Technical schools and university labs buy from our catalogue, and they ask for a small two-legged humanoid robot that students can push and then watch catch itself.
We build teaching robots with two bench fitters and hand drivers, and tooling must pay for itself within two years.

1. Volume is 1,000 robots a year. All parts together, motors and battery included, should cost no more than 900 euros.
2. It has 17 driven axes. The legs step and sway sideways, the arms help it to balance, and the head turns.
3. Standing straight with its arms down, it is at most 450 mm high and 220 mm wide, over everything. Ready to run, it weighs at most 1.7 kg.
4. It can hold still on either leg, arms down, with 50 g hung on each hand, without overloading a motor.
5. After a finger's push on its back it can place a catching step of 50 mm within half a second. It senses its own lean.
6. It will fall on its back and face several times a lesson. Pushes and falls must not land on its controls, lamp or computer socket.
7. It runs on the 10.8 V, 0.8 Ah nickel-metal hydride packs that customers own: 53 x 20 mm, 44 to 46 mm long, with a two-pin JST VH plug. Packs are changed without tools and charged outside the robot. One charge gives 15 minutes of standing and walking; allow 25 W on average.
8. One switch, in reach from above while the robot stands, cuts all power.
9. Students connect a classroom computer by USB Micro-B.
10. A teacher can replace any joint motor with hand drivers and no soldering.
11. It is used indoors, in dry rooms.

---

**What one leg has to carry**

1. **Load case.** The hardest steady duty is standing on one leg with both hands loaded. I budget 1.5 kg for the robot, so 1.6 kg with its loads. With the torso upright, the buyer's 1.7 kg would overload the motor chosen below by about a fifth.

2. **One small motor for every joint.** Seventeen motors dominate the 900 euros: if they take 600, each may cost 35. That rules out a special large hip motor. I choose one serial servo, 41 x 21 x 30.5 mm, with 1.37 N m at stall and 430°/s unloaded. I count on a third of stall, 0.46 N m, for steady use. Its plug-in sockets also answer the repair need.

3. **Sharing out the axes.** Each leg gets five (hip roll and pitch, knee, ankle pitch and roll), each arm three, the neck one. Waist, hips and upper arms have no yaw axis. A hollow ABS block with a servo's outline and horn face fills those five places, so one moulding replaces five spacers.

**Hips narrow for the motor, wide enough for the feet**

4. **Hip spacing 58 mm.** On one leg the hip roll servo carries 1.6 kg x 9.81 x 0.029 m = 0.455 N m, and the free leg, about 0.27 kg, sways away from it and adds an estimated 0.04. With the torso upright that makes 0.50 against 0.46, a small overload, and the price of keeping the ankles this far apart. The controller must therefore hold a one-leg stand with the torso leaning 10° over the standing leg, which leaves 0.38. At 35 mm from the middle it would need 0.59 upright and 0.47 in the lean, still over 0.46. At 25 mm the inner ankle plates would be only 5.6 mm apart; at 29 mm they have 13.6 mm.

5. **Ankle roll axis under hip roll axis.** Equal and opposite roll then keeps the soles level. They are 198 mm apart, so 8° of sway moves the pelvis 198 x sin 8° = 28 mm, almost over the standing foot. The ankle roll servo's tail points outward; inward, its 30.5 mm would cross the robot's middle.

6. **Roll and pitch axes don't meet.** Crossing them would need two servo bodies in one place. Stacking costs 43 mm at the hip and 25 mm at the ankle, which the height limit allows.

7. **Two servos in the shin.** A knee servo in the thigh would also fit (10.5 + 30.5 = 41 of 65 mm) and would lighten the shin. But one shin channel can hold both cases and leave the thigh a plain yoke, so I accept the heavier shin. Leaning the servos 28° and 18° opens about 8 mm between their tails at the lead's tie, against 4 mm upright.

8. **Torque at the other joints**, against 0.46 steady and 1.37 peak:
   - Knee: steady down to about 53° of bend on one leg (65 mm x sin 26.8° = 29 mm of lever).
   - Ankle pitch: 0.52 N m with the weight at the toe, 33 mm ahead; for moments only.
   - Ankle roll: 0.31 N m at the sole's edge, 20 mm out.
   - Hip pitch: about 0.24 N m to hold a free leg level.
   - Shoulder: about 0.2 N m with the arm level and 50 g in hand. Elbow: under 0.1.

**Joints that spare the output shaft**

9. **A yoke on both sides.** On fourteen joints the yoke spans a driven horn and a free idler, so the shaft carries little bending. Horns are PA6-GF30 for their splines; idlers are acetal because they turn on a pivot. A 2 mm key on each face centres and drives the bracket. At stall its shorter flank bears about 140 N on 3.1 mm², or 45 MPa.

10. **Shoulder pitch.** Here the torso occupies the idler's side, and the arm's roll axis hangs 18.5 mm beyond the horn. An acetal ring on the frame runs 0.4 mm clear of horn flange and yoke, and takes over when a fall tilts the arm.

**Metal without dies, plastics with moulds**

11. **Brackets.** They are 5052-H32 sheet, 1.2 mm, laser-cut, bent and anodised. Seventeen sets of stamping dies would not pay back on 1,000 or 2,000 pieces a year. Bends therefore have one radius, 1.2 mm, and flanges stiffen the sheet.

12. **Plastics.** Horns run at 13,000 a year, so moulds suit them; covers, soles, forearms and fists are moulded too, with draft. Covers are ABS, except the chest cover. Its 1.6 mm latch arm bends 0.8 mm over 12 mm, about 1.3% strain, so it is polycarbonate.

**Falls, packs and leads**

13. **Battery in front, electronics behind.** They partly balance each other. The chest cover hangs on two hooks and latches underneath. A strap holds the pack, and a 5 mm foam pad takes up lengths of 44 to 46 mm.

14. **Controls in a trough.** Switch, USB port, button and lamp face upward between two cheeks, which stand about 9 mm high at the switch and 6 mm at the button. The port and button are 10 mm or more ahead of the back, which has only the buzzer's holes and the lid's screw wells.

15. **Leads.** Each servo has one plug-in lead. At most two share an outlet: 0.8 A steady on 1 A contacts, where three would draw 1.2 A. Leads are tied or guided beside the joints that they cross. A nine-axis inertial module on the right shoulder senses lean.

**Making**

- Sheet: cut, bend, tumble, anodise, then press clinch nuts into the waist frame, shoulder frame and rear plate.
- Mouldings: slides form the switch cut-out, the panel openings and the chest vents; the head's eyes are drilled.
- Others: two FR4 boards, etched and reflowed; one die-cut foam pad.
- Bought: servos, pack, strap, switch, inertial module, grommet, screws, nuts and washers.

**Assembly and service**

1. Centre each servo and fit its horn, index dots in line, and its idler. The neck and shoulder pitch servos have no idler, and get their horns once they are in the shoulder frame.
2. Fit the waist block and both legs under the pelvis frame.
3. Add waist frame, rear plate, and the shoulder frame with its servos and head. Both shoulder pitch servos are plugged in before the neck servo covers their sockets.
4. Fit backpack base, controller, arms and switch.
5. Plug and tie the leads; move every joint through its range.
6. Close with front plate, battery holder and lid; strap in the pack and hang the chest cover.

To change a servo, undo its yoke and case screws, unplug it, and move its horn and any idler to the new one. The neck and shoulder pitch servos go in from below, so the shoulder frame comes out first. The ankle roll servo leaves its carrier upward, so the carrier comes off the shin first.

**Check against the brief**

1. Volume: processes suit 1,000 a year. Cost and tooling payback: not costed. One servo type, five plain blocks and sheet without dies serve them. The 365 screws cost labour; quotes and a timed build with two fitters must settle all three before release.
2. 17 axes: met.
3. Height 403 mm of 450 and width about 194 mm of 220: met. Mass: 1.5 kg is a budget against 1.7; servos and pack make 0.83 kg, and the rest is still to be summed.
4. One leg, loaded: met by calculation, with the torso leaning 10° over the standing leg. Upright, the hip roll servo would need about 0.50 N m against a steady 0.46, and about 0.47 with empty hands. In the lean, the 1.06 kg above the legs, centred an estimated 65 mm over the hip roll axes, takes off 1.06 x 9.81 x 0.065 x sin 10° = 0.12 N m and leaves 0.38. The controller must keep the ankles at their 8° of sway and turn both hip roll servos 10° against it; the model has no such pose yet. The 0.46 is assumed, so a heat run must confirm it. Steps are taken upright, so there the servo carries the 0.50 for moments; how long it can hold that is to be tested.
5. Catching step: to be tested. Bending the knee 40° and back at half free speed takes 80 / 215 = 0.37 s. Whether sensing and shifting the weight fit in the other 0.13 s must be worked out first. Lean sensing: met.
6. Controls out of the way: met by layout. Surviving falls: to be tested. I estimate 187 MPa in the hip carrier's web at stall, against 193 MPa typical yield but only about 160 guaranteed. The web must be thicker: 1.5 mm would bring about 120 MPa.
7. Pack fit (53.4 mm between the cheeks, 48.5 mm from shelf to tab with the foam), tool-free change and outside charging: met. Running time: 8.64 Wh / 25 W = 21 minutes, to be tested.
8. Switch: met. The servos have no brakes, so the robot sinks when it is switched off.
9. USB: not shown yet. The lid has an 11.6 x 7.4 mm opening for the plug, but the panel board is drawn bare and needs its socket.
10. Motor replacement: met, with screws and plugs throughout; how a teacher sets a new servo's bus address is still to be settled.
11. Dry rooms: met; nothing is sealed.

Other trade-offs: one hip alone rolls inward only 3.7° before the ankles meet (13.6 mm over 210 mm); the full 15° needs both legs swaying together. The soles are short, 63 mm, so with rigid joints I expect it to tip at about 7°. The neck rests on its horn alone; the fall tests must include it.

design.py (build123d, millimetres) builds the pieces and their assembly, and ends with product, the parts list, where each made piece names the folder of its shop programs. Its other words: bodies: what moves as one, the first standing still; joins: how the copies of a body hold; joints: a tree, each at 0 in the pose drawn; flexible: thin and springy; order: each copy with the way it comes from, and how far; show: about six seconds of the product at work; yearly: how many are made in a year; spec: the ratings, loads, sizes and flows of such a product; drives: what moves each axis; tools: tool points with their payload; balances: it walks, flies, swims or balances; harnesses: wires and cables with their ends, holds and runs, cut to length. Part 1 of 3:

FILE: design.py
"""Small push-recovering humanoid with 17 servo axes. X forward, Y to its left, Z up."""
import functools
import math
from collections import defaultdict

from build123d import *


# Sheet, walls and screws
SHEET = 1.2
BEND_R = 1.2
EDGE_R = 2
WALL = 1.6
DRAFT = 1
RIB_DRAFT = 0.6
SHELL_DRAFT = 3
M2, M2_PITCH = 2, 0.4
M2_5, CLEAR_2_5 = 2.5, 2.9
M3, M3_PITCH = 3, 0.5
CLEAR = 2.4
CLINCH_HOLE = 4.2  # self-clinching nut M2.5
SINK_D = 3.8  # countersink for ISO 7046 M2
TIE_HOLE, TIE_PITCH = 3.2, 6.5  # for a 2.5 mm cable tie
WASHER = 0.3
PILOT = 1.6
PILOT_FILLED = 1.7  # in glass-filled resin
BOSS = 4.4
WELL = 4.6  # takes a pan head
LOW_HEAD_D, LOW_HEAD_H = 4, 0.6  # yoke screws: nothing on one leg catches on the other

# Servo: output along +z, tail toward -x
NOSE = 10.5
TAIL = 30.5
FACE = 15
COLLAR_D, COLLAR_H = 10.4, 0.5
CASE_FAR, CASE_NEAR, CASE_SIDE = 25.5, 13.5, 5.5  # M2 holes in both faces
CASE_DEPTH = 5
TAIL_HOLES = [(-CASE_FAR, y) for y in (-CASE_SIDE, CASE_SIDE)]
NEAR_HOLES = [(-CASE_NEAR, y) for y in (-CASE_SIDE, CASE_SIDE)]
CASE_HOLES = TAIL_HOLES + NEAR_HOLES
BLOCK_HOLES = NEAR_HOLES + [(CASE_SIDE, y) for y in (-CASE_SIDE, CASE_SIDE)]
SOCKET_X, SOCKET_Y, SOCKET_SUNK = 19.5, 3.8, 2.2  # two JST ZH 3 sockets in the idler face
SPLINE_D, SPLINE_ROOT, SPLINE_TEETH, SPLINE_TOP = 6, 5.4, 20, 18.2
PIVOT_D, PIVOT_TOP = 6, 19
POCKET, TAIL_GAP = FACE + 0.15, 0.3  # a bent bracket's room for the case; its screws draw the flanges in
PAD_END = 10  # brackets stop this far from the servo's axis
STALL, STEADY, SPEED = 1.37, 0.46, 430  # steady torque is taken as a third of stall; the speed is without load

# Horn, idler and the yokes on them
YOKE = 21  # servo's middle to the yoke's inside
HORN_D, HORN_LOW, HORN_WALL, HUB_D = 18, 17, 1.8, 10
HORN_PCD = 13
HORN_HOLES = [(HORN_PCD / 2 * math.cos(math.radians(a)), HORN_PCD / 2 * math.sin(math.radians(a))) for a in (45, 135, 225, 315)]
HORN_SEAT = 19.3
KNEE_ARM = 23
KNEE_HOLES = [(x, y) for x in (15, KNEE_ARM) for y in (-4, 4)]
EAR_R, EAR_HOLE = 10, 6.4
KEY, KNEE_KEY = (-8.2, 7), (12, 26)  # ends of the key that centres, clocks and drives a yoke
KEY_W, KEY_H, KEY_PLAY = 2, 1.1, 0.05
IDLER_FLOAT = 0.5  # each way on its pivot: takes up the scatter of a bent yoke's width
IDLER_BORE, IDLER_WELL = PIVOT_D + 0.2, 7.9

# Shoulder pitch bearing: the supporter's lip runs between the horn's flange and the yoke's web
SHOULDER_FACE, SHOULDER_SEAT = 22, 21
THRUST_D, THRUST_TOP, GATE_FLAT = 22, 19.2, 10.2
THRUST_PLAY, RADIAL_PLAY = 0.4, 0.3  # each more than spline, sheet, pilots and mouldings can stray together
SUPPORT_D, SUPPORT_PAD = 25.2, 3.4
COLLAR_SEAT, DOWEL_HOLE, DOWEL_D = 10.5, 2.5, 2.4  # one jig bores the flank for the servo's collar and the supporter's two pegs
SUPPORT_X, SUPPORT_Y, SUPPORT_EDGE = 13.5, 6, 3
SUPPORT_HOLES = [(x, y) for x in (-SUPPORT_X, SUPPORT_X) for y in (-SUPPORT_Y, SUPPORT_Y)]

# Legs, straight
ROLL_HEIGHT = 32
ANKLE_OFFSET = 25
SHIN = 65
THIGH = 65
HIP_OFFSET = 43
HIP_Y = 29
HIP_IN = 15  # inward roll, with the other leg swaying along
ANKLE_OUT = TAIL + 0.5  # the outer ankle plate clears the tail of the roll servo, whose axis lies under the hip's
HIP_WEB = 34  # hip roll axis to the face of the yaw block
HIP_ROOT, HIP_GUSSET = 12, 17  # the carrier's driven ear: half its root, and how far the flanges reach toward it
KNEE_LEAN, ANKLE_LEAN = 28, 18
GUARD_ANGLE, GUARD_OFF, GUARD_FROM, GUARD_TO = 37, 13, 11, 35
THIGH_R = 11
SHIN_WEB, SHIN_FROM, SHIN_TO = 11.5, 15.5, 44
ANKLE_HALF, ANKLE_FLOOR = 17.5, 36
HIP_TIE, SHIN_TIE, ANKLE_TIE = (-18.2, -19.2), (11, 32.4), (-12, -12)  # where the leg's leads are tied
FOOT_HALF = 14.5
SOLE_HEEL, SOLE_TOE, SOLE_W, SOLE_H = 29, 34, 42, 5.5
SOLE_HOLES = [(x, y) for x in (-13, 13) for y in (-5, 5)]
ANKLE_Z = ROLL_HEIGHT + ANKLE_OFFSET
KNEE_Z = ANKLE_Z + SHIN
HIP_Z = KNEE_Z + THIGH
HIP_ROLL_Z = HIP_Z + HIP_OFFSET

# Pelvis and torso
BLOCK_Z = HIP_ROLL_Z + HIP_WEB + YOKE
PELVIS_Z = BLOCK_Z + FACE
PELVIS_FRONT, PELVIS_REAR, PELVIS_HALF = 13, -33, HIP_Y + 11
WAIST_Z = BLOCK_Z + YOKE
SHOULDER_Z = 355
TOP_Z = 366
SHOULDER_Y = 32  # middle of the pitch servo
FRONT, REAR = 14, -33  # insides of the front and rear plates
PLATE_HALF, WAIST_HALF = 46, 39
FLANK_Y = SHOULDER_Y + FACE  # inside of the shoulder frame's flanks
WAIST_SIDE, WAIST_LIP = FLANK_Y - SHEET - 0.1, 9  # the waist frame's side lips
LIP, LIP_NUT = 11, 6  # clinch nuts keep 4.8 from every edge
WAIST_NUT_Z = WAIST_Z + SHEET + LIP_NUT
TOP_SCREWS = [(y, TOP_Z - LIP_NUT) for y in (-16, 16)]
WAIST_SCREWS = [(y, WAIST_NUT_Z) for y in (-33.5, 33.5)]
PACK_SCREWS = [(y, z) for y in (-31, 31) for z in (322, 351)]
CABLE_WINDOWS, CABLE_WINDOW = [(y, 336.5) for y in (-30, 30)], (13, 16)
SENSOR_L, SENSOR_W, SENSOR_AT = 25.4, 20.3, (-17, -39.5)  # STEMMA QT breakout, 1 x 0.8 inch
SENSOR_HOLES = [(x, y) for y in (7.6, -7.6) for x in (-10.15, 10.15)]
SENSOR_SCREWS = SENSOR_HOLES[:2]
SENSOR_MOUTH = (-SENSOR_L / 2, 0, 3.2)

# Arms
ARM_Y = 72.5
ARM_WEB = 35  # shoulder roll axis to the yaw block
ARM_BLOCK_X = 4
BAND_Y, BAND_REAR, BAND_TOP = 13, -41, -21.5
BAND_TIE = (-32.5, -26.5)  # a cable tie lies in two notches
UPPER_ARM, ELBOW_X = 85, 10
FOREARM, FOREARM_HALF, FOREARM_WALL, WRIST_HALF = 67, 14, 2, 14
CUFF, KNUCKLES = 25, (10, 19)  # creases across the forearm and the back of the hand
FOREARM_MOUTH = [(-22, 0), (-13, YOKE)]  # slanted edge that clears the elbow servo
WRIST_SCREW, WRIST_PITCH, TANG = 59, 10, 3
HAND, FIST_HALF = 35, 11
PALM = [(-7, -0.3), (12, -0.3), (13.5, -12), (11.5, -32), (-8.5, -32), (-9, -8)]
THUMB = [(7, -1.5), (13.5, -1.5), (19.5, -14), (19, -HAND), (13, -HAND), (13.5, -20), (7, -14)]
FIST_SCREW = (2, -sum(KNUCKLES) / 2)

# Head, from the face of the neck horn
NECK_Z = TOP_Z - FACE + YOKE
HEAD_PLAN = [(-14, 12), (5, 17.5), (28, 17.5), (35, 5)]
HEAD_LOW, HEAD_STEP, HEAD_TOP, HEAD_DRAFT = -2, 24, 31, 1.5
CHIN = [(24, HEAD_LOW), (28, HEAD_LOW + 4), (40, HEAD_LOW + 4)]
NAPE = [(4.5, HEAD_LOW), (4, HEAD_LOW + 6), (-20, HEAD_LOW + 6)]
EYE_Y, EYE_Z, EYE_D = 9, 19.5, 2
HEAD_SEAT, HEAD_HOLES = 24, [(22, -6.5), (22, 6.5)]
NECK_WALL, NECK_HALF = 13, 12.5  # the upright that carries the neck's torque

# Chest: x, half width, bottom, top, corner radius
CHEST_X = FRONT + SHEET
CHEST = [(CHEST_X, 39, 302.6, 366.6, 11), (28, 38.3, 303.3, 365.9, 11), (35, 33, 305, 364, 11), (40, 26, 309.5, 361, 10.5), (44, 14, 321, 351, 9)]
_, CHEST_HALF, CHEST_LOW, CHEST_TOP, _ = CHEST[0]
VENT_X, VENT_Y, VENT_L, VENT_W = 31.5, 25, 4.5, 1.6
# The cover hangs on two rigid hooks, swings shut onto two pegs, and latches underneath between two guards
HOOK_Y, HOOK_W, HOOK_Z, HOOK_SHANK, HOOK_TOE = 9, WALL, 362, 3, 1.5
HOOK_CATCH, HOOK_TIP, COVER_SWING = 2 * SHEET + 0.35, 4.7, 4
PEG_Z, PEG_W, PEG_L, PEG_PLAY = 326, 8, 2, 0.15
LATCH_W, LATCH_ARM, LATCH_SLIT, LATCH_GUARD = 10, 12, 1.5, 2
LATCH_BARB, LATCH_CATCH, LATCH_TIP = 0.8, SHEET + 0.15, 3.2
CELL_D, BATTERY_H, BATTERY_Y, BATTERY_Z = 10.6, 45, -5, 310.5  # nine IEC R03 (AAA) cells in a sleeve, with their plug beside them
BATTERY_T = CELL_D * (1 + math.sin(math.radians(60)))
PAD_L, PAD_W, PAD_T, SHELF_Z = 32, 12, 5, 307  # foam lifts a pack of 44 to 46 against the holder's top tab
STRAP_Z, STRAP_W, STRAP_T = 336, 10, 1  # round the pack and through the front plate
GROMMET_AT, GROMMET_HOLE, GROMMET_D, GROMMET_T = (28, 321.5), 6, 9, 1.5
POWER_TIE = (-9, GROMMET_AT[0])

# Backpack
PACK_X, PACK_SEAM, PACK_BACK = REAR - SHEET, -60, -83
PACK_HALF = 42
PACK_SIDE = [(PACK_X, 318), (PACK_X, 355), (-51, 377.6), (PACK_SEAM, 378.2), (-66, 377.8), (PACK_BACK, 358), (PACK_BACK, 321), (-80, 309), (-66, 293.8), (PACK_SEAM, 293.5), (-50, 294)]
TROUGH_HALF, TROUGH_Z = 26, 369
LID_SCREWS = [(y, z) for y in (-34, 34) for z in (302, 371)]
LEG_NOTCH_Y, SENSOR_NOTCH_Y, NOTCH_DEPTH = {"hip roll": 16, "hip pitch": 21, "ankle pitch": 26}, -19, 4
LID_CREASE_Z, CREASE_W, CREASE_DEPTH = 323, 1.2, 0.5
BOARD_L, BOARD_W, BOARD_T = 50, 46, 1.6
BOARD_X, BOARD_Z = -40.5, 335.5
BOARD_HOLES = [(x, y) for x in (-22, 22) for y in (-16, 16)]
PANEL_L, PANEL_W, PANEL_X, PANEL_Z = 48, 24, -65, 354.8  # upright under the trough, away from the face that is pushed
PANEL_HOLES = [(-20.5, 8), (20.5, 8)]
PANEL_PORT, PANEL_BUTTON, PANEL_LAMP = (12, 1.3), (-12, 3.7), (0, 2)  # along the board's top edge, and above its face
PANEL_BUZZER = (-8, -2.5)
VOLTS, STALL_AMPS = 10.8, 1.2  # one servo: stall torque times free speed over the voltage, at 80% efficiency
SERVO_AMPS = round(STALL_AMPS * STEADY / STALL, 1)
OUTLETS = {  # each side's bus: its five outlets from the bottom of the board up, and the chain of servos on each
    "right": {"J2": ["right hip roll"], "J3": ["right hip pitch", "right knee"], "J4": ["right ankle pitch", "right ankle roll"],
              "J5": ["right shoulder roll", "right elbow"], "J6": ["neck yaw", "right shoulder pitch"]},
    "left": {"J10": ["left hip roll"], "J11": ["left hip pitch", "left knee"], "J12": ["left ankle pitch", "left ankle roll"],
             "J13": ["left shoulder roll", "left elbow"], "J14": ["left shoulder pitch"]}}
SWITCH_X = -51.5
SWITCH_L, SWITCH_W, SWITCH_RIM = 21, 15, 2  # snap-in rocker for a 19.4 x 13 cut-out
SWITCH_CUT_L, SWITCH_CUT_W, SWITCH_DEPTH, SWITCH_TAB, SWITCH_TILT = 19.4, 13, 12.5, 7.5, 10
SWITCH_TABS = (0, 7)

# Cable guide: a lead runs along y, and a second one may lie beside it
GUIDE_L, GUIDE_W, GUIDE_FOOT, GUIDE_BORE = 11, 9, 1.6, 2.1
GUIDE_GRIP = 1.8  # squeezes the 2 mm lead
GUIDE_HOLES = [(6, -2.8), (6, 2.8)]  # M2, tapped through the sheet: three turns, which hold only the lead
THIGH_GUIDE, ARM_GUIDE, FLANK_GUIDE = (-2, THIGH / 2), (-4.5, -27), (-24.5, -33)
PELVIS_TIE = (HIP_Y, -20.5)
FLANK_TILT, FLANK_LUG = 55, -29.5

SWAY_POSE = 8
SIDES = {"right": -1, "left": 1}
HIP_POSE = {"right": 11, "left": 37}
KNEE_POSE = {"right": 21, "left": 39}
SHOULDER_POSE, SPREAD_POSE = {"right": 0, "left": -12}, {"right": 0, "left": 2}
ELBOW_POSE = 10

X, Y, Z = Vector(1, 0, 0), Vector(0, 1, 0), Vector(0, 0, 1)
ON_FLOOR = (Align.CENTER, Align.CENTER, Align.MIN)
HANGING = (Align.CENTER, Align.CENTER, Align.MAX)


def lean(angle):
    """Straight up, tipped forward by the angle."""
    return Z.rotate(Axis.Y, angle)


def slope(angle):
    return math.tan(math.radians(angle))


def servo_plane(origin, output, tail):
    return Plane(origin, x_dir=-tail, z_dir=output)


def cheeks(plane, inside):
    """Sketch planes for two sheet walls, that far to each side of the plane."""
    return plane.offset(inside), plane.offset(-inside - SHEET)


def fold(start, end, one, other):
    """A right-angle bend along the inside corner from start to end; its legs run off along one and other."""
    start, end = Vector(start), Vector(end)
    with BuildPart() as bend:
        with BuildSketch(Plane(start + (one + other) * BEND_R, x_dir=one, z_dir=one.cross(other))):
            Circle(BEND_R + SHEET)
            Circle(BEND_R, mode=Mode.SUBTRACT)
            Rectangle(10, 10, align=Align.MAX, mode=Mode.INTERSECT)
        extrude(amount=(end - start).length, dir=(end - start).normalized())
    return bend.part


def outline(*corners):
    """A polygon; a third number rounds that corner."""
    with BuildSketch() as shape:
        Polygon(*[c[:2] for c in corners], align=None)
        for c in corners:
            if len(c) == 3:
                fillet(shape.vertices().sort_by_distance((c[0], c[1], 0))[0], c[2])
    return shape.sketch


def tangent(point, radius, hand, centre=(0, 0)):
    """Where a line from the point touches the circle."""
    dx, dy = point[0] - centre[0], point[1] - centre[1]
    angle = math.atan2(dy, dx) + hand * math.acos(radius / math.hypot(dx, dy))
    return centre[0] + radius * math.cos(angle), centre[1] + radius * math.sin(angle)


def ear(*corners, mouth=-EAR_R):
    """A yoke arm round the origin, with the horn's holes and keyway; its root, toward -y, runs anticlockwise through the corners."""
    first, last = tangent(corners[0], EAR_R, -1), tangent(corners[-1], EAR_R, 1)
    with BuildSketch() as arm:
        with BuildLine():
            root = Polyline(first, *[c[:2] for c in corners], last)
            TangentArc(last, first, tangent=root % 1)
        make_face()
        for c in corners:
            if len(c) == 3:
                fillet(arm.vertices().sort_by_distance((c[0], c[1], 0))[0], c[2])
        add(horn_pattern(mouth), rotation=-90, mode=Mode.SUBTRACT)
    return arm.sketch


def dots(places, d):
    with BuildSketch() as pattern:
        with Locations(*places):
            Circle(d / 2)
    return pattern.sketch


def key_outline(ends, play=0):
    with BuildSketch() as key:
        with Locations((sum(ends) / 2, 0)):
            SlotOverall(ends[1] - ends[0] + 2 * play, KEY_W + 2 * play)
    return key.sketch


def keyway(ends, mouth=None):
    """The slot for a key along x. Where the yoke slides on sideways, it opens with a lead-in at the edge x = mouth, and its round end is the stop."""
    half = KEY_W / 2 + KEY_PLAY
    with BuildSketch() as slot:
        add(key_outline(ends if mouth is None else (mouth - 1, ends[1]), KEY_PLAY))
        if mouth is not None:
            Polygon((mouth + 1.2, -half), (mouth + 1.2, half), (mouth - 1.2, half + 1.4), (mouth - 1.2, -half - 1.4), align=None)
    return slot.sketch


def horn_pattern(mouth=None):
    with BuildSketch() as pattern:
        Circle(EAR_HOLE / 2)
        add(keyway(KEY, mouth))
        add(dots(HORN_HOLES, CLEAR))
    return pattern.sketch


def tie_holes(at, *ways):
    """Holes beside the bar that a cable tie goes round; with only one, the sheet's edge is the bar's other side."""
    return dots([(at[0] + x * TIE_PITCH / 2, at[1] + y * TIE_PITCH / 2) for x, y in ways], TIE_HOLE)


def case_pattern():
    """Four screw holes and the window over the sockets."""
    with BuildSketch() as pattern:
        add(dots(CASE_HOLES, CLEAR))
        with Locations((-SOCKET_X, 0)):
            RectangleRounded(5.6, 15.6, 1)
    return pattern.sketch


def case_pad(web):
    """A flange on a servo's face, bent from a web that far behind the axis."""
    with BuildSketch() as pad:
        add(outline((BEND_R - web, -NOSE), (-PAD_END, -NOSE, 3), (-PAD_END, NOSE, 3), (BEND_R - web, NOSE)))
        add(case_pattern(), mode=Mode.SUBTRACT)
    return pad.sketch


def guide_holes(at):
    return [(at[0] + x, at[1] + y) for x, y in GUIDE_HOLES]


def servo_outline(inset=0):
    with BuildSketch() as shape:
        half, tail = NOSE - inset, TAIL - inset
        add(outline((0, -half), (0, half), (-tail, half, max(2 - inset, 1)), (-tail, -half, max(2 - inset, 1))))
        Circle(half)
    return shape.sketch


def spline(play=0):
    radii = [(SPLINE_ROOT if k % 2 else SPLINE_D) / 2 + play for k in range(2 * SPLINE_TEETH)]
    return outline(*[(r * math.cos(k * math.pi / SPLINE_TEETH), r * math.sin(k * math.pi / SPLINE_TEETH)) for k, r in enumerate(radii)])


def post(d, height, draft=RIB_DRAFT):
    """A drafted boss or core pin: d across at z = 0, wider toward its root above."""
    with BuildPart() as pin:
        Cone(d / 2, d / 2 + height * slope(draft), height, align=ON_FLOOR)
    return pin.part


def pilot_hole(depth, d=PILOT):
    """A cored hole for a tapping screw, from its mouth at z = 0 upward."""
    return post(d + depth * slope(RIB_DRAFT), depth, -RIB_DRAFT)


# Bought parts

def make_servo_case():
    """Motor, gears, bearings, potentiometer and driver come inside it"""
    with BuildPart() as case:
        extrude(servo_outline(), amount=FACE, both=True)
        chamfer(case.edges().group_by(Axis.Z)[0] + case.edges().group_by(Axis.Z)[-1], 0.8)
        with BuildSketch(Plane.XY.offset(6), Plane.XY.offset(-9)):  # seams of top, middle and bottom case
            add(servo_outline(-1))
            add(servo_outline(0.25), mode=Mode.SUBTRACT)
        extrude(amount=0.3, mode=Mode.SUBTRACT)
        with Locations((0, 0, FACE)):
            Cylinder(COLLAR_D / 2, COLLAR_H, align=ON_FLOOR)
            Cylinder(SPLINE_D / 2 + 0.03, 14, mode=Mode.SUBTRACT)
        with Locations((0, 0, -PIVOT_TOP)):
            Cylinder(PIVOT_D / 2, PIVOT_TOP - FACE, align=ON_FLOOR)
            Cylinder(1.05, 7.5, align=ON_FLOOR, mode=Mode.SUBTRACT)
        with Locations(*[(x, y, z) for x, y in CASE_HOLES for z in (-FACE, FACE)]):
            Cylinder(M2 / 2, 2 * CASE_DEPTH, mode=Mode.SUBTRACT)
        with Locations((-SOCKET_X, 0, -FACE)):
            Box(5, 15.2, SOCKET_SUNK, align=ON_FLOOR, mode=Mode.SUBTRACT)
            with Locations((0, -SOCKET_Y), (0, SOCKET_Y)):
                Box(3.6, 6.2, SOCKET_SUNK + 3.1, align=ON_FLOOR, mode=Mode.SUBTRACT)
    return case.part


def make_servo_output():
    with BuildPart() as output:
        with Locations((0, 0, FACE + COLLAR_H)):
            Cylinder(SPLINE_D / 2, 7 + COLLAR_H, align=HANGING)
        with BuildSketch(Plane.XY.offset(FACE + COLLAR_H)):
            add(spline())
        extrude(amount=SPLINE_TOP - FACE - COLLAR_H)
        with Locations((0, 0, SPLINE_TOP)):
            Hole(M3 / 2, 6.5)
        with Locations((2.1, 0, SPLINE_TOP)):  # index: points at the nose in the middle of the travel
            Hole(0.35, 0.3)
    return output.part


def cross_screw(d, length, head_d, head_h, tip, flange=0):
    """Pan head with a cross recess; tip is the point's length and its diameter at the end."""
    with BuildPart() as screw:
        with BuildSketch(Plane.XZ):
            rim = [(flange / 2, 0), (flange / 2, 0.5), (head_d / 2, 0.5)] if flange else [(head_d / 2, 0)]
            Polygon((0, -length), (tip[1] / 2, -length), (d / 2, tip[0] - length), (d / 2, 0), *rim, (head_d / 2, head_h * 0.55), (head_d * 0.32, head_h), (0, head_h), align=None)
        revolve(axis=Axis.Z)
        with BuildSketch(Plane.XY.offset(head_h)):
            Rectangle(d, d / 4)
            Rectangle(d / 4, d)
        extrude(amount=-head_h * 0.6, mode=Mode.SUBTRACT)
    return screw.part


def make_machine_screw(length):
    return cross_screw(M2, length, 4, 1.6, (0.24, 1.5))


def make_frame_screw():
    return cross_screw(M2_5, 5, 5, 2.1, (0.3, 1.9))


def make_knee_screw():
    with BuildPart() as screw:
        with BuildSketch(Plane.XZ):
            Polygon((0, -5.7), (0.75, -5.7), (M2 / 2, -5.45), (M2 / 2, (M2 - SINK_D) / 2), (SINK_D / 2, 0), (SINK_D / 2, 0.3), (0, 0.3), align=None)
        revolve(axis=Axis.Z)
        with BuildSketch(Plane.XY.offset(0.3)):
            Rectangle(1.9, 0.5)
            Rectangle(0.5, 1.9)
        extrude(amount=-1, mode=Mode.SUBTRACT)
    return screw.part


def make_grommet():
    with BuildPart() as grommet:
        with Locations((0, 0, -GROMMET_T), (0, 0, GROMMET_T)):
            Cylinder(GROMMET_D / 2, GROMMET_T)
        fillet(grommet.edges(), 0.6)
        Cylinder(GROMMET_HOLE / 2, GROMMET_T)
        Hole(2)
    return grommet.part


def make_clinch_nut():
    with BuildPart() as nut:
        Cylinder(3.15, 1.5, align=ON_FLOOR)
        Cylinder(CLINCH_HOLE / 2, 0.9, align=HANGING)
        Hole(M2_5 / 2)
    return nut.part


def make_nylon_washer():
    with BuildPart() as washer:
        Cylinder(2.5, WASHER, align=ON_FLOOR)
        Hole(1.1)
    return washer.part


def make_tapping_screw(length):
    return cross_screw(M2, length, 3.8, 1.66, (1.6, 0.4))


def make_yoke_screw():
    return cross_screw(M2, 6, LOW_HEAD_D, LOW_HEAD_H, (1.6, 0.4))


def make_idler_screw():
    return cross_screw(2.6, 6, 4.6, 1.9, (1, 1.6), flange=7.4)


def make_horn_screw(length):
    with BuildPart() as screw:
        with BuildSketch(Plane.XZ):
            Polygon((0, -length), (1.15, -length), (M3 / 2, 0.36 - length), (M3 / 2, 0), (2.85, 0), (2.85, 0.35), (1.4, 1.65), (0, 1.65), align=None)
        revolve(axis=Axis.Z)
        with BuildSketch(Plane.XY.offset(1.65)):
            RegularPolygon(1, 6, major_radius=False)
        extrude(amount=-1.1, mode=Mode.SUBTRACT)
    return screw.part


def battery_outline():
    """A row of five cells and a row of four, sleeved."""
    with BuildSketch() as shape:
        back, front = CELL_D / 2, BATTERY_T - CELL_D / 2
        Polygon((back, -2 * CELL_D), (front, -1.5 * CELL_D), (front, 1.5 * CELL_D), (back, 2 * CELL_D), align=None)
        offset(amount=CELL_D / 2)
    return shape.sketch


def make_battery():
    with BuildPart() as pack:
        extrude(battery_outline(), amount=BATTERY_H)
        fillet(pack.edges().group_by(Axis.Z)[0] + pack.edges().group_by(Axis.Z)[-1], 1.5)
    return pack.part


def make_battery_strap():
    """Closed round pack, holder and front plate; its ends overlap on the pack's front."""
    with BuildSketch() as bundle:
        add(battery_outline())
        with Locations((-2 * SHEET, 0)):
            Rectangle(2 * SHEET + CELL_D / 2, 5 * CELL_D, align=(Align.MIN, Align.CENTER))
    with BuildPart() as strap:
        with BuildSketch():
            add(bundle.sketch)
            offset(amount=STRAP_T)
            with Locations((BATTERY_T + STRAP_T, 0)):
                Rectangle(2 * STRAP_T, 3 * CELL_D)
            add(bundle.sketch, mode=Mode.SUBTRACT)
        extrude(amount=STRAP_W / 2, both=True)
    return strap.part


def make_inertial_module():
    with BuildPart() as module:
        with BuildSketch():
            RectangleRounded(SENSOR_L, SENSOR_W, 2.5)
            add(dots(SENSOR_HOLES, 2.5), mode=Mode.SUBTRACT)
        extrude(amount=BOARD_T)
        with Locations((0, 0, BOARD_T)):
            Box(5.2, 3.8, 1.1, align=ON_FLOOR)
        with Locations(*[Rot(0, 0, turn) * Pos(SENSOR_MOUTH) for turn in (0, 180)]):  # JST SH 4 sockets, side entry
            Box(4.3, 6, 3.2, align=(Align.MIN, Align.CENTER, Align.CENTER))
            Box(5.2, 5.1, 2.9, mode=Mode.SUBTRACT)
    return module.part


def make_switch_housing():
    with BuildPart() as housing:
        with BuildSketch():
            RectangleRounded(SWITCH_L, SWITCH_W, 1)
        extrude(amount=SWITCH_RIM)
        chamfer(housing.edges().group_by(Axis.Z)[-1], 0.5)
        Box(SWITCH_CUT_L - 0.5, SWITCH_CUT_W - 0.3, SWITCH_DEPTH, align=HANGING)
        with BuildSketch(Plane.XZ):  # snap wedges
            end = SWITCH_CUT_L / 2 - 0.3
            Polygon((end, -0.8), (end + 0.75, -2.9), (end, -8), align=None)
            mirror(about=Plane.YZ)
        extrude(amount=2.9, both=True)
        with Locations((0, 0, -4.6)):
            Box(SWITCH_CUT_L - 2.5, SWITCH_CUT_W - 1.7, 10, align=ON_FLOOR, mode=Mode.SUBTRACT)
        with Locations((0, 0, SWITCH_RIM / 2)):
            Cylinder(0.65, SWITCH_CUT_W - 0.8, rotation=(90, 0, 0), mode=Mode.SUBTRACT)
        with Locations(*[(x, 0, -SWITCH_DEPTH) for x in SWITCH_TABS]):
            Box(0.8, 4.8, SWITCH_TAB, align=HANGING)
    return housing.part


def make_switch_rocker():
    r = SWITCH_CUT_L / 2 - 1.4
    with BuildPart() as rocker:
        with BuildSketch(Plane((0, 0, SWITCH_RIM / 2), x_dir=lean(90 + SWITCH_TILT), z_dir=-Y)):  # switched on
            Circle(r)
            Polygon((0, 1.3), (-r, 1.3 + r * slope(SWITCH_TILT)), (-r, -2), (r, -2), (r, 1.3 + r * slope(SWITCH_TILT)), align=None, mode=Mode.INTERSECT)
        extrude(amount=SWITCH_CUT_W / 2 - 1, both=True)
        with Locations((0, 0, SWITCH_RIM / 2)):
            Cylinder(0.6, SWITCH_CUT_W - 0.9, rotation=(90, 0, 0))
    return rocker.part


# Moulded pieces of the joints

def wheel(hub_low, pilot, arm=False, face=YOKE, key_turn=0):
    """What horns and idlers share: a hub, a rim and four screw bosses, cored between, and a key on the face. At the knee bosses and key stand on an arm."""
    holes, stretch = (KNEE_HOLES, KNEE_ARM) if arm else (HORN_HOLES, 0)
    with BuildPart() as disc:
        if arm:
            with BuildSketch(Plane.XY.offset(HORN_LOW)):
                SlotCenterPoint((stretch / 2, 0), (stretch, 0), HORN_D)
            extrude(amount=face - HORN_LOW, taper=DRAFT)
        else:
            with Locations((0, 0, HORN_LOW)):
                add(post(HORN_D, face - HORN_LOW, -DRAFT))
        chamfer(disc.edges().group_by(Axis.Z)[-1], 0.4)  # leads the yoke on
        with BuildSketch(Plane.XY.offset(HORN_LOW)) as pockets:
            add(dots([(0, 0), (stretch, 0)][:1 + arm], HORN_D - 2.8))
            if arm:
                Rectangle(stretch, HORN_D - 2.8, align=(Align.MIN, Align.CENTER))
                Rectangle(holes[0][0], 1.2, align=(Align.MIN, Align.CENTER), mode=Mode.SUBTRACT)
                with Locations(*[(x, 0) for x, _ in holes[::2]]):
                    Rectangle(1.2, HORN_D, mode=Mode.SUBTRACT)
            Circle(HUB_D / 2 + 0.2, mode=Mode.SUBTRACT)
            add(dots(holes, BOSS), mode=Mode.SUBTRACT)
            if not arm:
                fillet([v for v in pockets.vertices() if abs(v.Y) > 0.1], 0.6)
        extrude(amount=min(face - HORN_LOW - HORN_WALL, 2.8), mode=Mode.SUBTRACT)
        with Locations((0, 0, hub_low)):
            Cylinder(HUB_D / 2, HORN_LOW - hub_low, align=ON_FLOOR)
        with Locations(*[(x, y, face) for x, y in holes]):
            Hole(pilot / 2)
        with BuildSketch(Plane.XY.offset(face)):
            add(key_outline(KNEE_KEY if arm else KEY), rotation=key_turn)
        extrude(amount=KEY_H)
    return disc.part


def make_horn(arm=False, face=YOKE, seat=HORN_SEAT, key_turn=0):
    low = FACE + COLLAR_H + 0.2
    with BuildPart() as horn:
        add(wheel(low, PILOT_FILLED, arm, face, key_turn))
        extrude(spline(0.02), amount=SPLINE_TOP, mode=Mode.SUBTRACT)
        with Locations((0, 0, low)):  # lead-in
            Cone(SPLINE_D / 2 + 0.3, SPLINE_D / 2 + 0.05, 0.3, align=ON_FLOOR, mode=Mode.SUBTRACT)
        with Locations((0, 0, face + KEY_H)):
            CounterBoreHole(1.6, 3.1, face + KEY_H - seat)
        with Locations((KNEE_ARM * arm + HORN_D / 2 - 1.2, 0, face)):  # index dot, set in line with the spline's
            Hole(0.5, 0.4)
    return horn.part


def make_shoulder_horn():
    """It carries the whole arm: a thick floor under the screw, and a thrust flange"""
    with BuildPart() as horn:
        add(make_horn(face=SHOULDER_FACE, seat=SHOULDER_SEAT, key_turn=90))
        with BuildSketch(Plane.XY.offset(HORN_LOW)):
            Circle(THRUST_D / 2)
            Circle(HORN_D / 2 - 1, mode=Mode.SUBTRACT)
            with Locations((-GATE_FLAT, 0)):  # keeps the gate's vestige off the supporter
                Rectangle(2, THRUST_D, align=(Align.MAX, Align.CENTER), mode=Mode.SUBTRACT)
        extrude(amount=THRUST_TOP - HORN_LOW)
    return horn.part


def make_arm_supporter():
    """A ring that runs clear of the shoulder horn, and leads the arm's tilting moment into the frame in a stall or a fall; origin in the servo's middle"""
    foot, lip_low, lip_top = FACE + SHEET, THRUST_TOP + THRUST_PLAY, SHOULDER_FACE - THRUST_PLAY
    with BuildPart() as ring:
        with BuildSketch(Plane.XY.offset(foot)):
            RectangleRounded(2 * (SUPPORT_X + SUPPORT_EDGE), 2 * (SUPPORT_Y + SUPPORT_EDGE), SUPPORT_EDGE)
        extrude(amount=SUPPORT_PAD, taper=DRAFT)
        with Locations((0, 0, foot)):
            add(post(SUPPORT_D, lip_top - foot, -DRAFT))
            add(post(THRUST_D + 2 * RADIAL_PLAY + 0.2, lip_low - foot, -DRAFT), mode=Mode.SUBTRACT)
        Hole(HORN_D / 2 + RADIAL_PLAY)
        chamfer([edge for edge in ring.edges().filter_by(GeomType.CIRCLE) if abs(edge.radius - HORN_D / 2 - RADIAL_PLAY) < 0.1], 0.3)
        with BuildPart() as pegs:
            with Locations((-SUPPORT_X, 0, foot), (SUPPORT_X, 0, foot)):
                Cylinder(DOWEL_D / 2, SHEET + 0.3, align=HANGING)
            chamfer(pegs.edges().group_by(Axis.Z)[0], 0.3)
            with Locations(*[(s * DOWEL_D / 2 - SUPPORT_X, 0, foot) for s in (-1, 1)]):  # one peg centres; the other has flats and only clocks
                Box(0.5, DOWEL_D, 2 * SHEET, align=HANGING, mode=Mode.SUBTRACT)
        with Locations(*[(x, y, foot) for x, y in SUPPORT_HOLES]):
            add(post(CLEAR, SUPPORT_PAD), mode=Mode.SUBTRACT)
    return ring.part


def make_idler(arm=False):
    with BuildPart() as idler:
        add(wheel(FACE + IDLER_FLOAT, PILOT, arm))
        with Locations((0, 0, YOKE + KEY_H)):
            CounterBoreHole(IDLER_BORE / 2, IDLER_WELL / 2, YOKE + KEY_H - PIVOT_TOP + IDLER_FLOAT)
        chamfer(idler.edges().group_by(Axis.Z)[0].sort_by(SortBy.RADIUS)[0], 0.3)
    return idler.part


def make_ankle_idler():
    """An idler on a stem, which reaches the outer ankle plate"""
    low, floor, disc, boss = FACE + IDLER_FLOAT, PIVOT_TOP - IDLER_FLOAT, ANKLE_OUT - HORN_WALL, 6.6
    with BuildPart() as idler:
        with Locations((0, 0, disc)):
            Cylinder(HORN_D / 2, HORN_WALL, align=ON_FLOOR)
        chamfer(idler.edges().group_by(Axis.Z)[-1], 0.4)
        with BuildSketch(Plane.XY.offset(ANKLE_OUT)):
            add(key_outline(KEY))
        extrude(amount=KEY_H)
        with Locations((0, 0, low)):
            add(post(IDLER_WELL + 2 * HORN_WALL, disc - low))
        with Locations(*[(x, y, ANKLE_OUT - boss) for x, y in HORN_HOLES]):
            add(post(BOSS, boss - HORN_WALL))
        with Locations(*[Location((x, y, ANKLE_OUT), (180, 0, 0)) for x, y in HORN_HOLES]):
            add(pilot_hole(boss - 1.2), mode=Mode.SUBTRACT)
        with Locations((0, 0, floor)):
            add(post(IDLER_WELL, ANKLE_OUT + KEY_H - floor), mode=Mode.SUBTRACT)
            Hole(IDLER_BORE / 2)
        chamfer(idler.edges().group_by(Axis.Z)[0].sort_by(SortBy.RADIUS)[0], 0.3)
    return idler.part


def make_knee_drive_arm():
    return make_horn(arm=True)


def make_knee_idler_arm():
    return make_idler(arm=True)


def block_form(inset=0):
    with BuildPart() as form:
        with BuildSketch(Plane.XY.offset(-FACE)):
            add(servo_outline(inset))
        extrude(amount=2 * FACE - inset, taper=DRAFT)
    return form.part


def make_dummy_block():
    """Stands in for a yaw servo and its horn."""
    with BuildPart() as block:
        add(block_form())
        add(block_form(WALL), mode=Mode.SUBTRACT)
        with BuildPart():
            with BuildSketch(Plane.XY.offset(FACE)):
                with Locations(*[(x, math.copysign(CASE_SIDE + 3, y)) for x, y in NEAR_HOLES]):
                    SlotCenterToCenter(6, 4.3, rotation=90)
                with PolarLocations(math.hypot(CASE_SIDE, CASE_SIDE) + 3, 2, -45, 180):
                    SlotCenterToCenter(6, 4.3)
            extrude(amount=-2 * FACE, taper=RIB_DRAFT)
            with BuildSketch(Plane.XY.offset(FACE)):
                with Locations(*[(x - 3, y + math.copysign(3, y)) for x, y in TAIL_HOLES]):
                    RectangleRounded(9.8, 9.8, 1.9)
            extrude(amount=-CASE_DEPTH - 1.8, taper=RIB_DRAFT)
            add(block_form(WALL / 2), mode=Mode.INTERSECT)
        with Locations((0, 0, FACE)):
            add(post(HORN_D, YOKE - FACE, -DRAFT))
        with Locations(Location((0, 0, YOKE - WALL), (180, 0, 0))):
            add(post(9.2, YOKE - FACE, DRAFT), mode=Mode.SUBTRACT)
        with BuildSketch(Plane.XY.offset(YOKE)):
            add(key_outline(KEY))
        extrude(amount=KEY_H)
        from_above = [(x, y, YOKE) for x, y in HORN_HOLES] + [(x, y, FACE) for x, y in CASE_HOLES]
        with Locations(*[Location(at, (180, 0, 0)) for at in from_above], *[(x, y, -FACE) for x, y in BLOCK_HOLES]):
            add(pilot_hole(5.6), mode=Mode.SUBTRACT)
    return block.part


def make_cable_guide():
    near, far, top = GUIDE_BORE / 2, -1.5 * GUIDE_BORE, GUIDE_BORE + 0.9
    with BuildPart() as guide:
        with BuildSketch(Plane.XZ):
            add(outline((far - 1.3, 0), (far, 0), (far, GUIDE_GRIP, 0.9), (near, GUIDE_GRIP, 0.9), (near, 0), (GUIDE_W, 0), (GUIDE_W, GUIDE_FOOT, 0.5),
                        (near + 1.3, GUIDE_FOOT, 0.3), (near + 1.3, top, 1), (far - 1.3, top, 1)))
        extrude(amount=GUIDE_L / 2, both=True)
        with Locations(*GUIDE_HOLES):
            Hole(CLEAR / 2)
    return guide.part


# Legs

def make_hip_bracket():
    """Hangs the hip roll servo under its yaw block; origin on the roll axis."""
    web = HIP_WEB - SHEET
    with BuildPart() as bracket:
        with BuildSketch(Plane.XY.offset(web)):
            Rectangle(2 * (POCKET - BEND_R), 2 * NOSE)
            add(horn_pattern(), mode=Mode.SUBTRACT)
        with BuildSketch(*cheeks(servo_plane((0, 0, 0), X, Z), POCKET)):
            add(case_pad(web))
        extrude(amount=SHEET)
        for s in (-1, 1):
            add(fold((s * POCKET, -NOSE, web), (s * POCKET, NOSE, web), X * -s, -Z))
    return bracket.part


def make_hip_carrier():
    """A yoke for the roll servo above, flanges for the pitch servo below; origin on the roll axis. The front ear carries all of the roll torque."""
    under = TAIL + TAIL_GAP - HIP_OFFSET
    web, long, wide = under + SHEET, YOKE - BEND_R, POCKET - BEND_R
    roots = (HIP_ROOT, EAR_R)
    edge = [(-long, EAR_R), (-NOSE, EAR_R, EDGE_R), (-NOSE, wide), (HIP_GUSSET, wide), (HIP_GUSSET, HIP_ROOT, 1.8), (long, HIP_ROOT)]
    with BuildPart() as carrier:
        with BuildSketch(Plane.XY.offset(under)):
            add(outline(*[(c[0], -c[1], *c[2:]) for c in edge], *edge[::-1]))
        for plane, half in zip(cheeks(Plane.YZ, YOKE), roots):
            with BuildSketch(plane):
                add(ear((-half, web + BEND_R), (half, web + BEND_R)))
        with BuildSketch(*cheeks(servo_plane((0, 0, -HIP_OFFSET), Y, Z), POCKET)):
            add(case_pad(TAIL + TAIL_GAP))
        with BuildSketch(*cheeks(Plane.XZ, POCKET)):  # gussets keep the web from twisting
            add(outline((NOSE, under - BEND_R), (NOSE, under - 12), (HIP_GUSSET, under - 6.5, EDGE_R), (HIP_GUSSET, under - BEND_R)))
        with BuildSketch(*cheeks(Plane.XZ, POCKET)):  # lugs for a cable tie
            x, z = HIP_TIE
            add(outline((-NOSE, z + 4.5), (x - 1.8, z + 4.5, EDGE_R), (x - 1.8, z - 4.5, EDGE_R), (-NOSE, z - 4.5)))
            add(tie_holes(HIP_TIE, (1, 0)), mode=Mode.SUBTRACT)
        extrude(amount=SHEET)
        for s, half in zip((1, -1), roots):
            add(fold((s * YOKE, -half, web), (s * YOKE, half, web), X * -s, Z))
            add(fold((-NOSE, s * POCKET, under), (HIP_GUSSET, s * POCKET, under), Y * -s, -Z))
    return carrier.part


def side_view(point):
    return point.X, point.Z


def make_thigh():
    """Two plates from the hip's horns to the knee arms, joined by the knee guard; origin on the knee axis."""
    along, out = lean(GUARD_ANGLE), lean(GUARD_ANGLE + 90)
    low, high = (along * t + out * GUARD_OFF for t in (GUARD_FROM, GUARD_TO))
    hip, crook, hollow = (0, THIGH), side_view(high - out * 21), side_view(low - out * 31)
    root = [side_view(p - out * BEND_R) for p in (low, high)]
    with BuildPart() as thigh:
        with BuildSketch(Plane((low + high) / 2, x_dir=along, z_dir=out)):
            Rectangle(GUARD_TO - GUARD_FROM, 2 * (YOKE - BEND_R))
        with BuildSketch(*cheeks(Plane.XZ, YOKE)) as side:
            with BuildLine():
                edge = Polyline(tangent(hollow, THIGH_R, -1, hip), hollow, *root, crook, tangent(crook, THIGH_R, 1, hip))
                TangentArc(edge @ 1, edge @ 0, tangent=edge % 1)
            make_face()
            for corner in (crook, hollow):
                fillet(side.vertices().sort_by_distance((*corner, 0))[0], 4)
            with Locations(hip):
                add(horn_pattern(-THIGH_R), rotation=-90, mode=Mode.SUBTRACT)
            add(keyway(KNEE_KEY, GUARD_FROM), rotation=90 - GUARD_ANGLE, mode=Mode.SUBTRACT)
            add(dots([side_view(along * t + out * n) for t, n in KNEE_HOLES], CLEAR), mode=Mode.SUBTRACT)
            add(dots(guide_holes(THIGH_GUIDE), M2), mode=Mode.SUBTRACT)
        extrude(amount=SHEET)
        for s in (-1, 1):
            add(fold(low + Y * s * YOKE, high + Y * s * YOKE, Y * -s, -out))
    return thigh.part


def make_shin():
    """A channel round the tails of the knee and ankle pitch servos; origin on the ankle pitch axis."""
    along, out = lean(ANKLE_LEAN), lean(ANKLE_LEAN + 90)
    knee = servo_plane((0, 0, SHIN), -Y, lean(180 - KNEE_LEAN))
    low, high = (along * t + out * SHIN_WEB for t in (SHIN_FROM, SHIN_TO))
    on_knee = lambda x, y: side_view(knee.from_local_coords((x, y)))
    on_ankle = lambda t, n: side_view(along * t + out * n)
    with BuildPart() as shin:
        with BuildSketch(Plane((low + high) / 2, x_dir=along, z_dir=out)):
            Rectangle(SHIN_TO - SHIN_FROM, 2 * (POCKET - BEND_R))
        with BuildSketch(*cheeks(Plane.XZ, POCKET)):
            add(outline((*on_ankle(PAD_END, -NOSE), 3), (*on_ankle(PAD_END, 9), EDGE_R), (*on_ankle(SHIN_FROM, 9), 0.6), on_ankle(SHIN_FROM, SHIN_WEB - BEND_R),
                        on_ankle(SHIN_TO, SHIN_WEB - BEND_R), (*on_knee(-22.5, -NOSE), EDGE_R), (*on_knee(-22.5, NOSE), EDGE_R)))
            add(case_pattern(), rotation=-90 - ANKLE_LEAN, mode=Mode.SUBTRACT)
            add(tie_holes(SHIN_TIE, (0, -1), (0, 1)), mode=Mode.SUBTRACT)
        extrude(amount=SHEET)
        with Locations(*[knee.location * Rot(turn, 0, 0) * Pos(x, y, POCKET + SHEET) for turn in (0, 180) for x, y in TAIL_HOLES]):
            CounterSinkHole(CLEAR / 2, SINK_D / 2, 2 * SHEET, 90)  # cone seats leave the knee servo no play on its four screws
        for s in (-1, 1):
            add(fold(low + Y * s * POCKET, high + Y * s * POCKET, Y * -s, -out))
    return shin.part


def make_ankle_carrier():
    """A channel that cradles the roll servo, tail to +y, between two plates that reach up to the pitch axis at the origin."""
    root, half = BEND_R - ANKLE_FLOOR, POCKET - BEND_R
    start, end, low, high = 2 * BEND_R - YOKE, ANKLE_OUT - 2 * BEND_R, -ANKLE_OFFSET - 5.5, 9.5 - ANKLE_OFFSET
    flank = [(half, root), (half, root + 1.2, 0.6), (ANKLE_HALF, root + 1.2, 1.5), (ANKLE_HALF, -20, 5)]
    with BuildPart() as carrier:
        with BuildSketch(Plane.XY.offset(-ANKLE_FLOOR - SHEET)):
            with Locations((0, (ANKLE_OUT - YOKE) / 2)):
                Rectangle(2 * half, ANKLE_OUT + YOKE - 2 * BEND_R)
        with BuildSketch(Plane.XZ.offset(YOKE)) as plate:
            add(ear(*[(-c[0], *c[1:]) for c in flank[::-1]], *flank))
        with BuildSketch(Plane.XZ.offset(-ANKLE_OUT - SHEET)):
            add(plate.sketch_local)
            for s in (-1, 1):
                add(tie_holes((s * ANKLE_TIE[0], ANKLE_TIE[1]), (s, 0)), mode=Mode.SUBTRACT)
        with BuildSketch(*cheeks(Plane.YZ, POCKET)):
            add(outline((start, root), (end, root), (end, high, EDGE_R), (PAD_END, high, 3), (PAD_END, low, 1), (start, low, 1)))
            with Locations((0, -ANKLE_OFFSET)):
                add(case_pattern(), rotation=180, mode=Mode.SUBTRACT)
                Circle(HORN_PCD / 2 + 1, mode=Mode.SUBTRACT)  # clears the points of the yoke's screws
        extrude(amount=SHEET)
        for s, y in ((-1, -YOKE), (1, ANKLE_OUT)):
            add(fold((-half, y, -ANKLE_FLOOR), (half, y, -ANKLE_FLOOR), Y * -s, Z))
            add(fold((s * POCKET, start, -ANKLE_FLOOR), (s * POCKET, end, -ANKLE_FLOOR), X * -s, Z))
    return carrier.part


def make_foot_bracket():
    """Straddles the ankle roll servo; origin on the roll axis."""
    web = SOLE_H + SHEET - ROLL_HEIGHT
    with BuildPart() as bracket:
        with BuildSketch(Plane.XY.offset(web - SHEET)):
            Rectangle(2 * (YOKE - BEND_R), 2 * FOOT_HALF)
            add(dots(SOLE_HOLES, CLEAR), mode=Mode.SUBTRACT)
        with BuildSketch(*cheeks(Plane.YZ, YOKE)):
            add(ear((-FOOT_HALF, web + 5.5, 3), (-FOOT_HALF, web + BEND_R), (FOOT_HALF, web + BEND_R), (FOOT_HALF, web + 5.5, 3)))
        extrude(amount=SHEET)
        for s in (-1, 1):
            add(fold((s * YOKE, -FOOT_HALF, web), (s * YOKE, FOOT_HALF, web), X * -s, Z))
    return bracket.part


def sole_outline(inset=0):
    with BuildSketch() as shape:
        half = SOLE_W / 2
        add(outline((-SOLE_HEEL, -half, 6), (SOLE_TOE - 5, -half, 5), (SOLE_TOE, 8 - half, 5), (SOLE_TOE, half - 8, 5), (SOLE_TOE - 5, half, 5), (-SOLE_HEEL, half, 6)))
        if inset:
            offset(amount=-inset)
    return shape.sketch


def make_sole():
    with BuildPart() as sole:
        with BuildSketch(Plane.XY.offset(SOLE_H)):
            add(sole_outline())
        extrude(amount=-SOLE_H, taper=SHELL_DRAFT)
        fillet(sole.edges().group_by(Axis.Z)[0], 1)
        with BuildSketch(Plane.XY.offset(SOLE_H)):  # pockets between rim, ribs and bosses
            add(sole_outline(2))
            add(dots(SOLE_HOLES, 4.8), mode=Mode.SUBTRACT)
            with Locations(*[(x, 0) for x, _ in SOLE_HOLES[::2]]):
                Rectangle(1.2, SOLE_W, mode=Mode.SUBTRACT)
            with Locations(*[(0, y) for _, y in SOLE_HOLES[:2]]):
                Rectangle(2 * SOLE_HOLES[-1][0], 1.2, mode=Mode.SUBTRACT)
        extrude(amount=-3, mode=Mode.SUBTRACT)
        with Locations(*[Location((x, y, SOLE_H), (180, 0, 0)) for x, y in SOLE_HOLES]):
            add(pilot_hole(SOLE_H), mode=Mode.SUBTRACT)
    return sole.part


# Pelvis and torso frames

def lip(half, root, end):
    return outline((-half, root), (half, root), (half, end, 3), (-half, end, 3))


def make_pelvis_frame():
    """Lies on the three yaw blocks; origin on the waist axis, under the web."""
    with BuildPart() as frame:
        with BuildSketch():
            with Locations(((PELVIS_FRONT + PELVIS_REAR) / 2, 0)):
                Rectangle(PELVIS_FRONT - PELVIS_REAR - 2 * BEND_R, 2 * PELVIS_HALF)
            Circle(HORN_D / 2 + 0.25, mode=Mode.SUBTRACT)
            add(dots(CASE_HOLES + [(x, y + s * HIP_Y) for x, y in BLOCK_HOLES for s in (-1, 1)], CLEAR), mode=Mode.SUBTRACT)
        with BuildSketch(Plane.YZ.offset(PELVIS_FRONT)):
            add(outline((-PELVIS_HALF, -BEND_R), (PELVIS_HALF, -BEND_R), (PELVIS_HALF, -22, 4), (12, -29, 4), (-12, -29, 4), (-PELVIS_HALF, -22, 4)))
        with BuildSketch(Plane.YZ.offset(PELVIS_REAR - SHEET)):
            add(lip(PELVIS_HALF, -BEND_R, -25))
            for s in (-1, 1):
                add(tie_holes((s * PELVIS_TIE[0], PELVIS_TIE[1]), (-1, 0), (1, 0)), mode=Mode.SUBTRACT)
        extrude(amount=SHEET)
        for x, inward in ((PELVIS_FRONT, -X), (PELVIS_REAR, X)):
            add(fold((x, -PELVIS_HALF, 0), (x, PELVIS_HALF, 0), inward, -Z))
    return frame.part

def make_waist_frame():
    """The torso's floor, with lips for both plates and both flanks; origin on the face of the waist block."""
    with BuildPart() as frame:
        with BuildSketch() as floor:
            with Locations(((FRONT + REAR) / 2, 0)):
                Rectangle(FRONT - REAR - 2 * (SHEET + BEND_R), 2 * WAIST_HALF)
            Rectangle(2 * WAIST_LIP, 2 * (WAIST_SIDE - BEND_R))
            fillet([v for v in floor.vertices() if abs(v.X) < WAIST_LIP + 1 and abs(v.Y) < WAIST_HALF + 1], 1)
            add(horn_pattern(), mode=Mode.SUBTRACT)
            add(tie_holes(POWER_TIE, (0, -1), (0, 1)), mode=Mode.SUBTRACT)
        with BuildSketch(Plane.YZ.offset(REAR)) as rear:
            add(lip(WAIST_HALF, SHEET + BEND_R, SHEET + LIP))
            add(dots(lowered(WAIST_SCREWS, WAIST_Z), CLINCH_HOLE), mode=Mode.SUBTRACT)
        with BuildSketch(Plane.YZ.offset(FRONT - SHEET)):
            add(rear.sketch_local)
            add(dots(lowered([GROMMET_AT], WAIST_Z), GROMMET_D + 1), mode=Mode.SUBTRACT)
        with BuildSketch(*cheeks(Plane.XZ, WAIST_SIDE)):
            add(lip(WAIST_LIP, SHEET + BEND_R, SHEET + LIP))
            add(dots([(0, SHEET + LIP_NUT)], CLINCH_HOLE), mode=Mode.SUBTRACT)
        extrude(amount=SHEET)
        for x, inward in ((FRONT - SHEET, -X), (REAR + SHEET, X)):
            add(fold((x, -WAIST_HALF, SHEET), (x, WAIST_HALF, SHEET), inward, Z))
        for s in (-1, 1):
            add(fold((-WAIST_LIP, s * WAIST_SIDE, SHEET), (WAIST_LIP, s * WAIST_SIDE, SHEET), Y * -s, Z))
    return frame.part


def lowered(places, z):
    return [(a, b - z) for a, b in places]


def make_shoulder_frame():
    """Carries the neck and both shoulder pitch servos; its flanks reach down to the waist frame and close the torso. Origin on the neck axis, under the web."""
    side, axis, lug, bottom = FLANK_Y, SHOULDER_Z - TOP_Z, FLANK_LUG, WAIST_NUT_Z - 4.5 - TOP_Z
    ahead, behind, relief = SUPPORT_X + SUPPORT_EDGE, -21, -BEND_R - 0.8
    front, rear, half = FRONT - SHEET - BEND_R, REAR + SHEET + BEND_R, side - BEND_R - 2
    guide_pattern = dots(GUIDE_HOLES, M2)
    with BuildPart() as frame:
        with BuildSketch():
            with Locations(((front + rear) / 2, 0)):
                Rectangle(front - rear, 2 * (side - BEND_R))
            Circle(HORN_PCD / 2 + 1, mode=Mode.SUBTRACT)
            add(dots(CASE_HOLES, CLEAR), mode=Mode.SUBTRACT)
            with Locations(SENSOR_AT):
                add(dots(SENSOR_SCREWS, M2), mode=Mode.SUBTRACT)
        with BuildSketch(*cheeks(Plane.XZ, side)):
            add(outline((rear, -BEND_R), (front, -BEND_R), (front, relief, 0.6), (ahead, relief, 3), (ahead, axis - SUPPORT_Y - SUPPORT_EDGE, 3), (front, axis - CASE_NEAR - 3, 4),
                        (front, bottom, 3), (-front, bottom, 3), (-front, lug - 6.5, EDGE_R), (rear + 1, lug - 6.5, EDGE_R),
                        (rear + 1, lug + 6.5, EDGE_R), (behind, lug + 6.5, 4), (behind, -6, 4), (rear, -6, EDGE_R)))
            with Locations(FLANK_GUIDE):
                add(guide_pattern, rotation=FLANK_TILT, mode=Mode.SUBTRACT)
            with Locations((0, axis)):
                Circle(COLLAR_SEAT / 2, mode=Mode.SUBTRACT)
                add(dots([(-SUPPORT_X, 0), (SUPPORT_X, 0)], DOWEL_HOLE), mode=Mode.SUBTRACT)
                add(dots([(y, x) for x, y in CASE_HOLES], CLEAR), mode=Mode.SUBTRACT)
                add(dots(SUPPORT_HOLES, M2), mode=Mode.SUBTRACT)
            add(dots([(0, WAIST_NUT_Z - TOP_Z)], CLEAR_2_5), mode=Mode.SUBTRACT)
        with BuildSketch(Plane.YZ.offset(REAR)) as rear_lip:
            add(lip(half, -BEND_R, -LIP))
            add(dots(lowered(TOP_SCREWS, TOP_Z), CLINCH_HOLE), mode=Mode.SUBTRACT)
        with BuildSketch(Plane.YZ.offset(FRONT - SHEET)):
            add(rear_lip.sketch_local)
            with Locations((-HOOK_Y, HOOK_Z - TOP_Z), (HOOK_Y, HOOK_Z - TOP_Z)):  # for the chest cover's hooks
                RectangleRounded(HOOK_W + 1.4, LIP, 0.6, align=(Align.CENTER, Align.MAX), mode=Mode.SUBTRACT)
        extrude(amount=SHEET)
        for s in (-1, 1):
            add(fold((rear, s * side, 0), (front, s * side, 0), Y * -s, -Z))
        for x, inward in ((FRONT - SHEET, -X), (REAR + SHEET, X)):
            add(fold((x, -half, 0), (x, half, 0), inward, -Z))
    return frame.part


def torso_plate():
    """Outline and screw holes of the front and rear plates, from the waist up."""
    top = TOP_Z + SHEET - WAIST_Z
    with BuildSketch() as plate:
        flank = [(WAIST_HALF, 0, 3), (PLATE_HALF, 16, 6), (PLATE_HALF, top, 4)]
        add(outline(*flank, *[(-y, z, r) for y, z, r in flank[::-1]]))
        add(dots(lowered(TOP_SCREWS + WAIST_SCREWS, WAIST_Z), CLEAR_2_5), mode=Mode.SUBTRACT)
    return plate.sketch


def make_front_plate():
    with BuildPart() as plate:
        with BuildSketch():
            add(torso_plate())
            add(dots(lowered([GROMMET_AT], WAIST_Z), GROMMET_HOLE), mode=Mode.SUBTRACT)
            with Locations((-HOOK_Y, HOOK_Z - WAIST_Z), (HOOK_Y, HOOK_Z - WAIST_Z)):  # for the chest cover's hooks, pegs and latch
                Rectangle(HOOK_W + 0.4, HOOK_SHANK + HOOK_TOE + 0.6, align=(Align.CENTER, Align.MAX), mode=Mode.SUBTRACT)
            with Locations(*[(s * (CHEST_HALF - WALL / 2), PEG_Z - WAIST_Z) for s in (-1, 1)]):
                Rectangle(WALL + 2 * PEG_PLAY, PEG_W + 2 * PEG_PLAY, mode=Mode.SUBTRACT)
            add(lip(LATCH_W / 2 + 4, 0, CHEST_LOW - WAIST_Z - 2))
            with Locations((0, CHEST_LOW - WAIST_Z)):
                Rectangle(LATCH_W + 0.8, WALL + LATCH_BARB + 0.5, align=(Align.CENTER, Align.MIN), mode=Mode.SUBTRACT)
            with Locations(*[(BATTERY_Y + s * (2.5 * CELL_D + STRAP_T), STRAP_Z - WAIST_Z) for s in (-1, 1)]):
                SlotCenterToCenter(STRAP_W, 2 * STRAP_T + 0.4, rotation=90, mode=Mode.SUBTRACT)
        extrude(amount=SHEET)
    return plate.part


def make_rear_plate():
    with BuildPart() as plate:
        with BuildSketch():
            add(torso_plate())
            add(dots(lowered(PACK_SCREWS, WAIST_Z), CLINCH_HOLE), mode=Mode.SUBTRACT)
            with Locations(*lowered(CABLE_WINDOWS, WAIST_Z)):  # wider than the backpack's, whose edges shield the leads
                RectangleRounded(CABLE_WINDOW[0] + 2, CABLE_WINDOW[1] + 2, 4, mode=Mode.SUBTRACT)
        extrude(amount=SHEET)
    return plate.part


def make_battery_holder():
    """A shelf, two cheeks and a top tab; origin on the shelf, under the middle of the battery's back"""
    side, top, shelf, low, high = 2.5 * CELL_D + 0.2, TOP_SCREWS[0][1] + 3.2 - SHELF_Z, 18, 10, 23
    tab, gap, roof = 7, HOOK_Y + HOOK_W, BATTERY_Z + BATTERY_H - SHELF_Z
    with BuildPart() as holder:
        with BuildSketch(Plane.YZ.offset(-SHEET)):
            half = side - BEND_R
            flank = [(shelf, BEND_R), (shelf, 3, 1), (half, 3, EDGE_R), (half, top, 3)]
            notch = [(gap, top, EDGE_R), (gap, roof - 3, 1), (tab, roof - 3, 1), (tab, roof - BEND_R)]
            add(outline(*flank, *[(c[0] - BATTERY_Y, *c[1:]) for c in notch], *[(-c[0] - BATTERY_Y, *c[1:]) for c in notch[::-1]], *[(-c[0], *c[1:]) for c in flank[::-1]]))
            add(dots([(y - BATTERY_Y, z - SHELF_Z) for y, z in TOP_SCREWS], CLEAR_2_5), mode=Mode.SUBTRACT)
        with BuildSketch(Plane.XY.offset(-SHEET)):
            add(lip(shelf, BEND_R, 14), rotation=-90)
        with BuildSketch(Plane((0, -BATTERY_Y, roof))):
            add(lip(tab, BEND_R, 10), rotation=-90)
        with BuildSketch(*cheeks(Plane.XZ, side)):
            add(outline((BEND_R, low), (10, low, 3), (10, high, 3), (BEND_R, high)))
        extrude(amount=SHEET)
        add(fold((0, -shelf, 0), (0, shelf, 0), X, Z))
        add(fold((0, -BATTERY_Y - tab, roof), (0, -BATTERY_Y + tab, roof), X, -Z))
        for s in (-1, 1):
            add(fold((0, s * side, low), (0, s * side, high), X, Y * -s))
    return holder.part


def make_battery_pad():
    """Self-adhesive foam, at its free thickness"""
    with BuildPart() as pad:
        with BuildSketch():
            RectangleRounded(PAD_W, PAD_L, EDGE_R)
        extrude(amount=PAD_T)
    return pad.part


def make_neck_bracket():
    """From the neck horn up to the bosses in the head's crown"""
    with BuildPart() as bracket:
        with BuildSketch():
            add(ear((-NECK_HALF, BEND_R - NECK_WALL), (NECK_HALF, BEND_R - NECK_WALL), mouth=None), rotation=90)
        with BuildSketch(Plane.YZ.offset(NECK_WALL)):
            with Locations((0, HEAD_SEAT / 2)):
                Rectangle(2 * NECK_HALF, HEAD_SEAT - 2 * (SHEET + BEND_R))
        with BuildSketch(Plane.XY.offset(HEAD_SEAT - SHEET)):
            add(lip(NECK_HALF, NECK_WALL + SHEET + BEND_R, 26), rotation=-90)
            add(dots(HEAD_HOLES, CLEAR), mode=Mode.SUBTRACT)
        extrude(amount=SHEET)
        add(fold((NECK_WALL, -NECK_HALF, SHEET), (NECK_WALL, NECK_HALF, SHEET), -X, Z))
        add(fold((NECK_WALL + SHEET, -NECK_HALF, HEAD_SEAT - SHEET), (NECK_WALL + SHEET, NECK_HALF, HEAD_SEAT - SHEET), X, -Z))
    return bracket.part
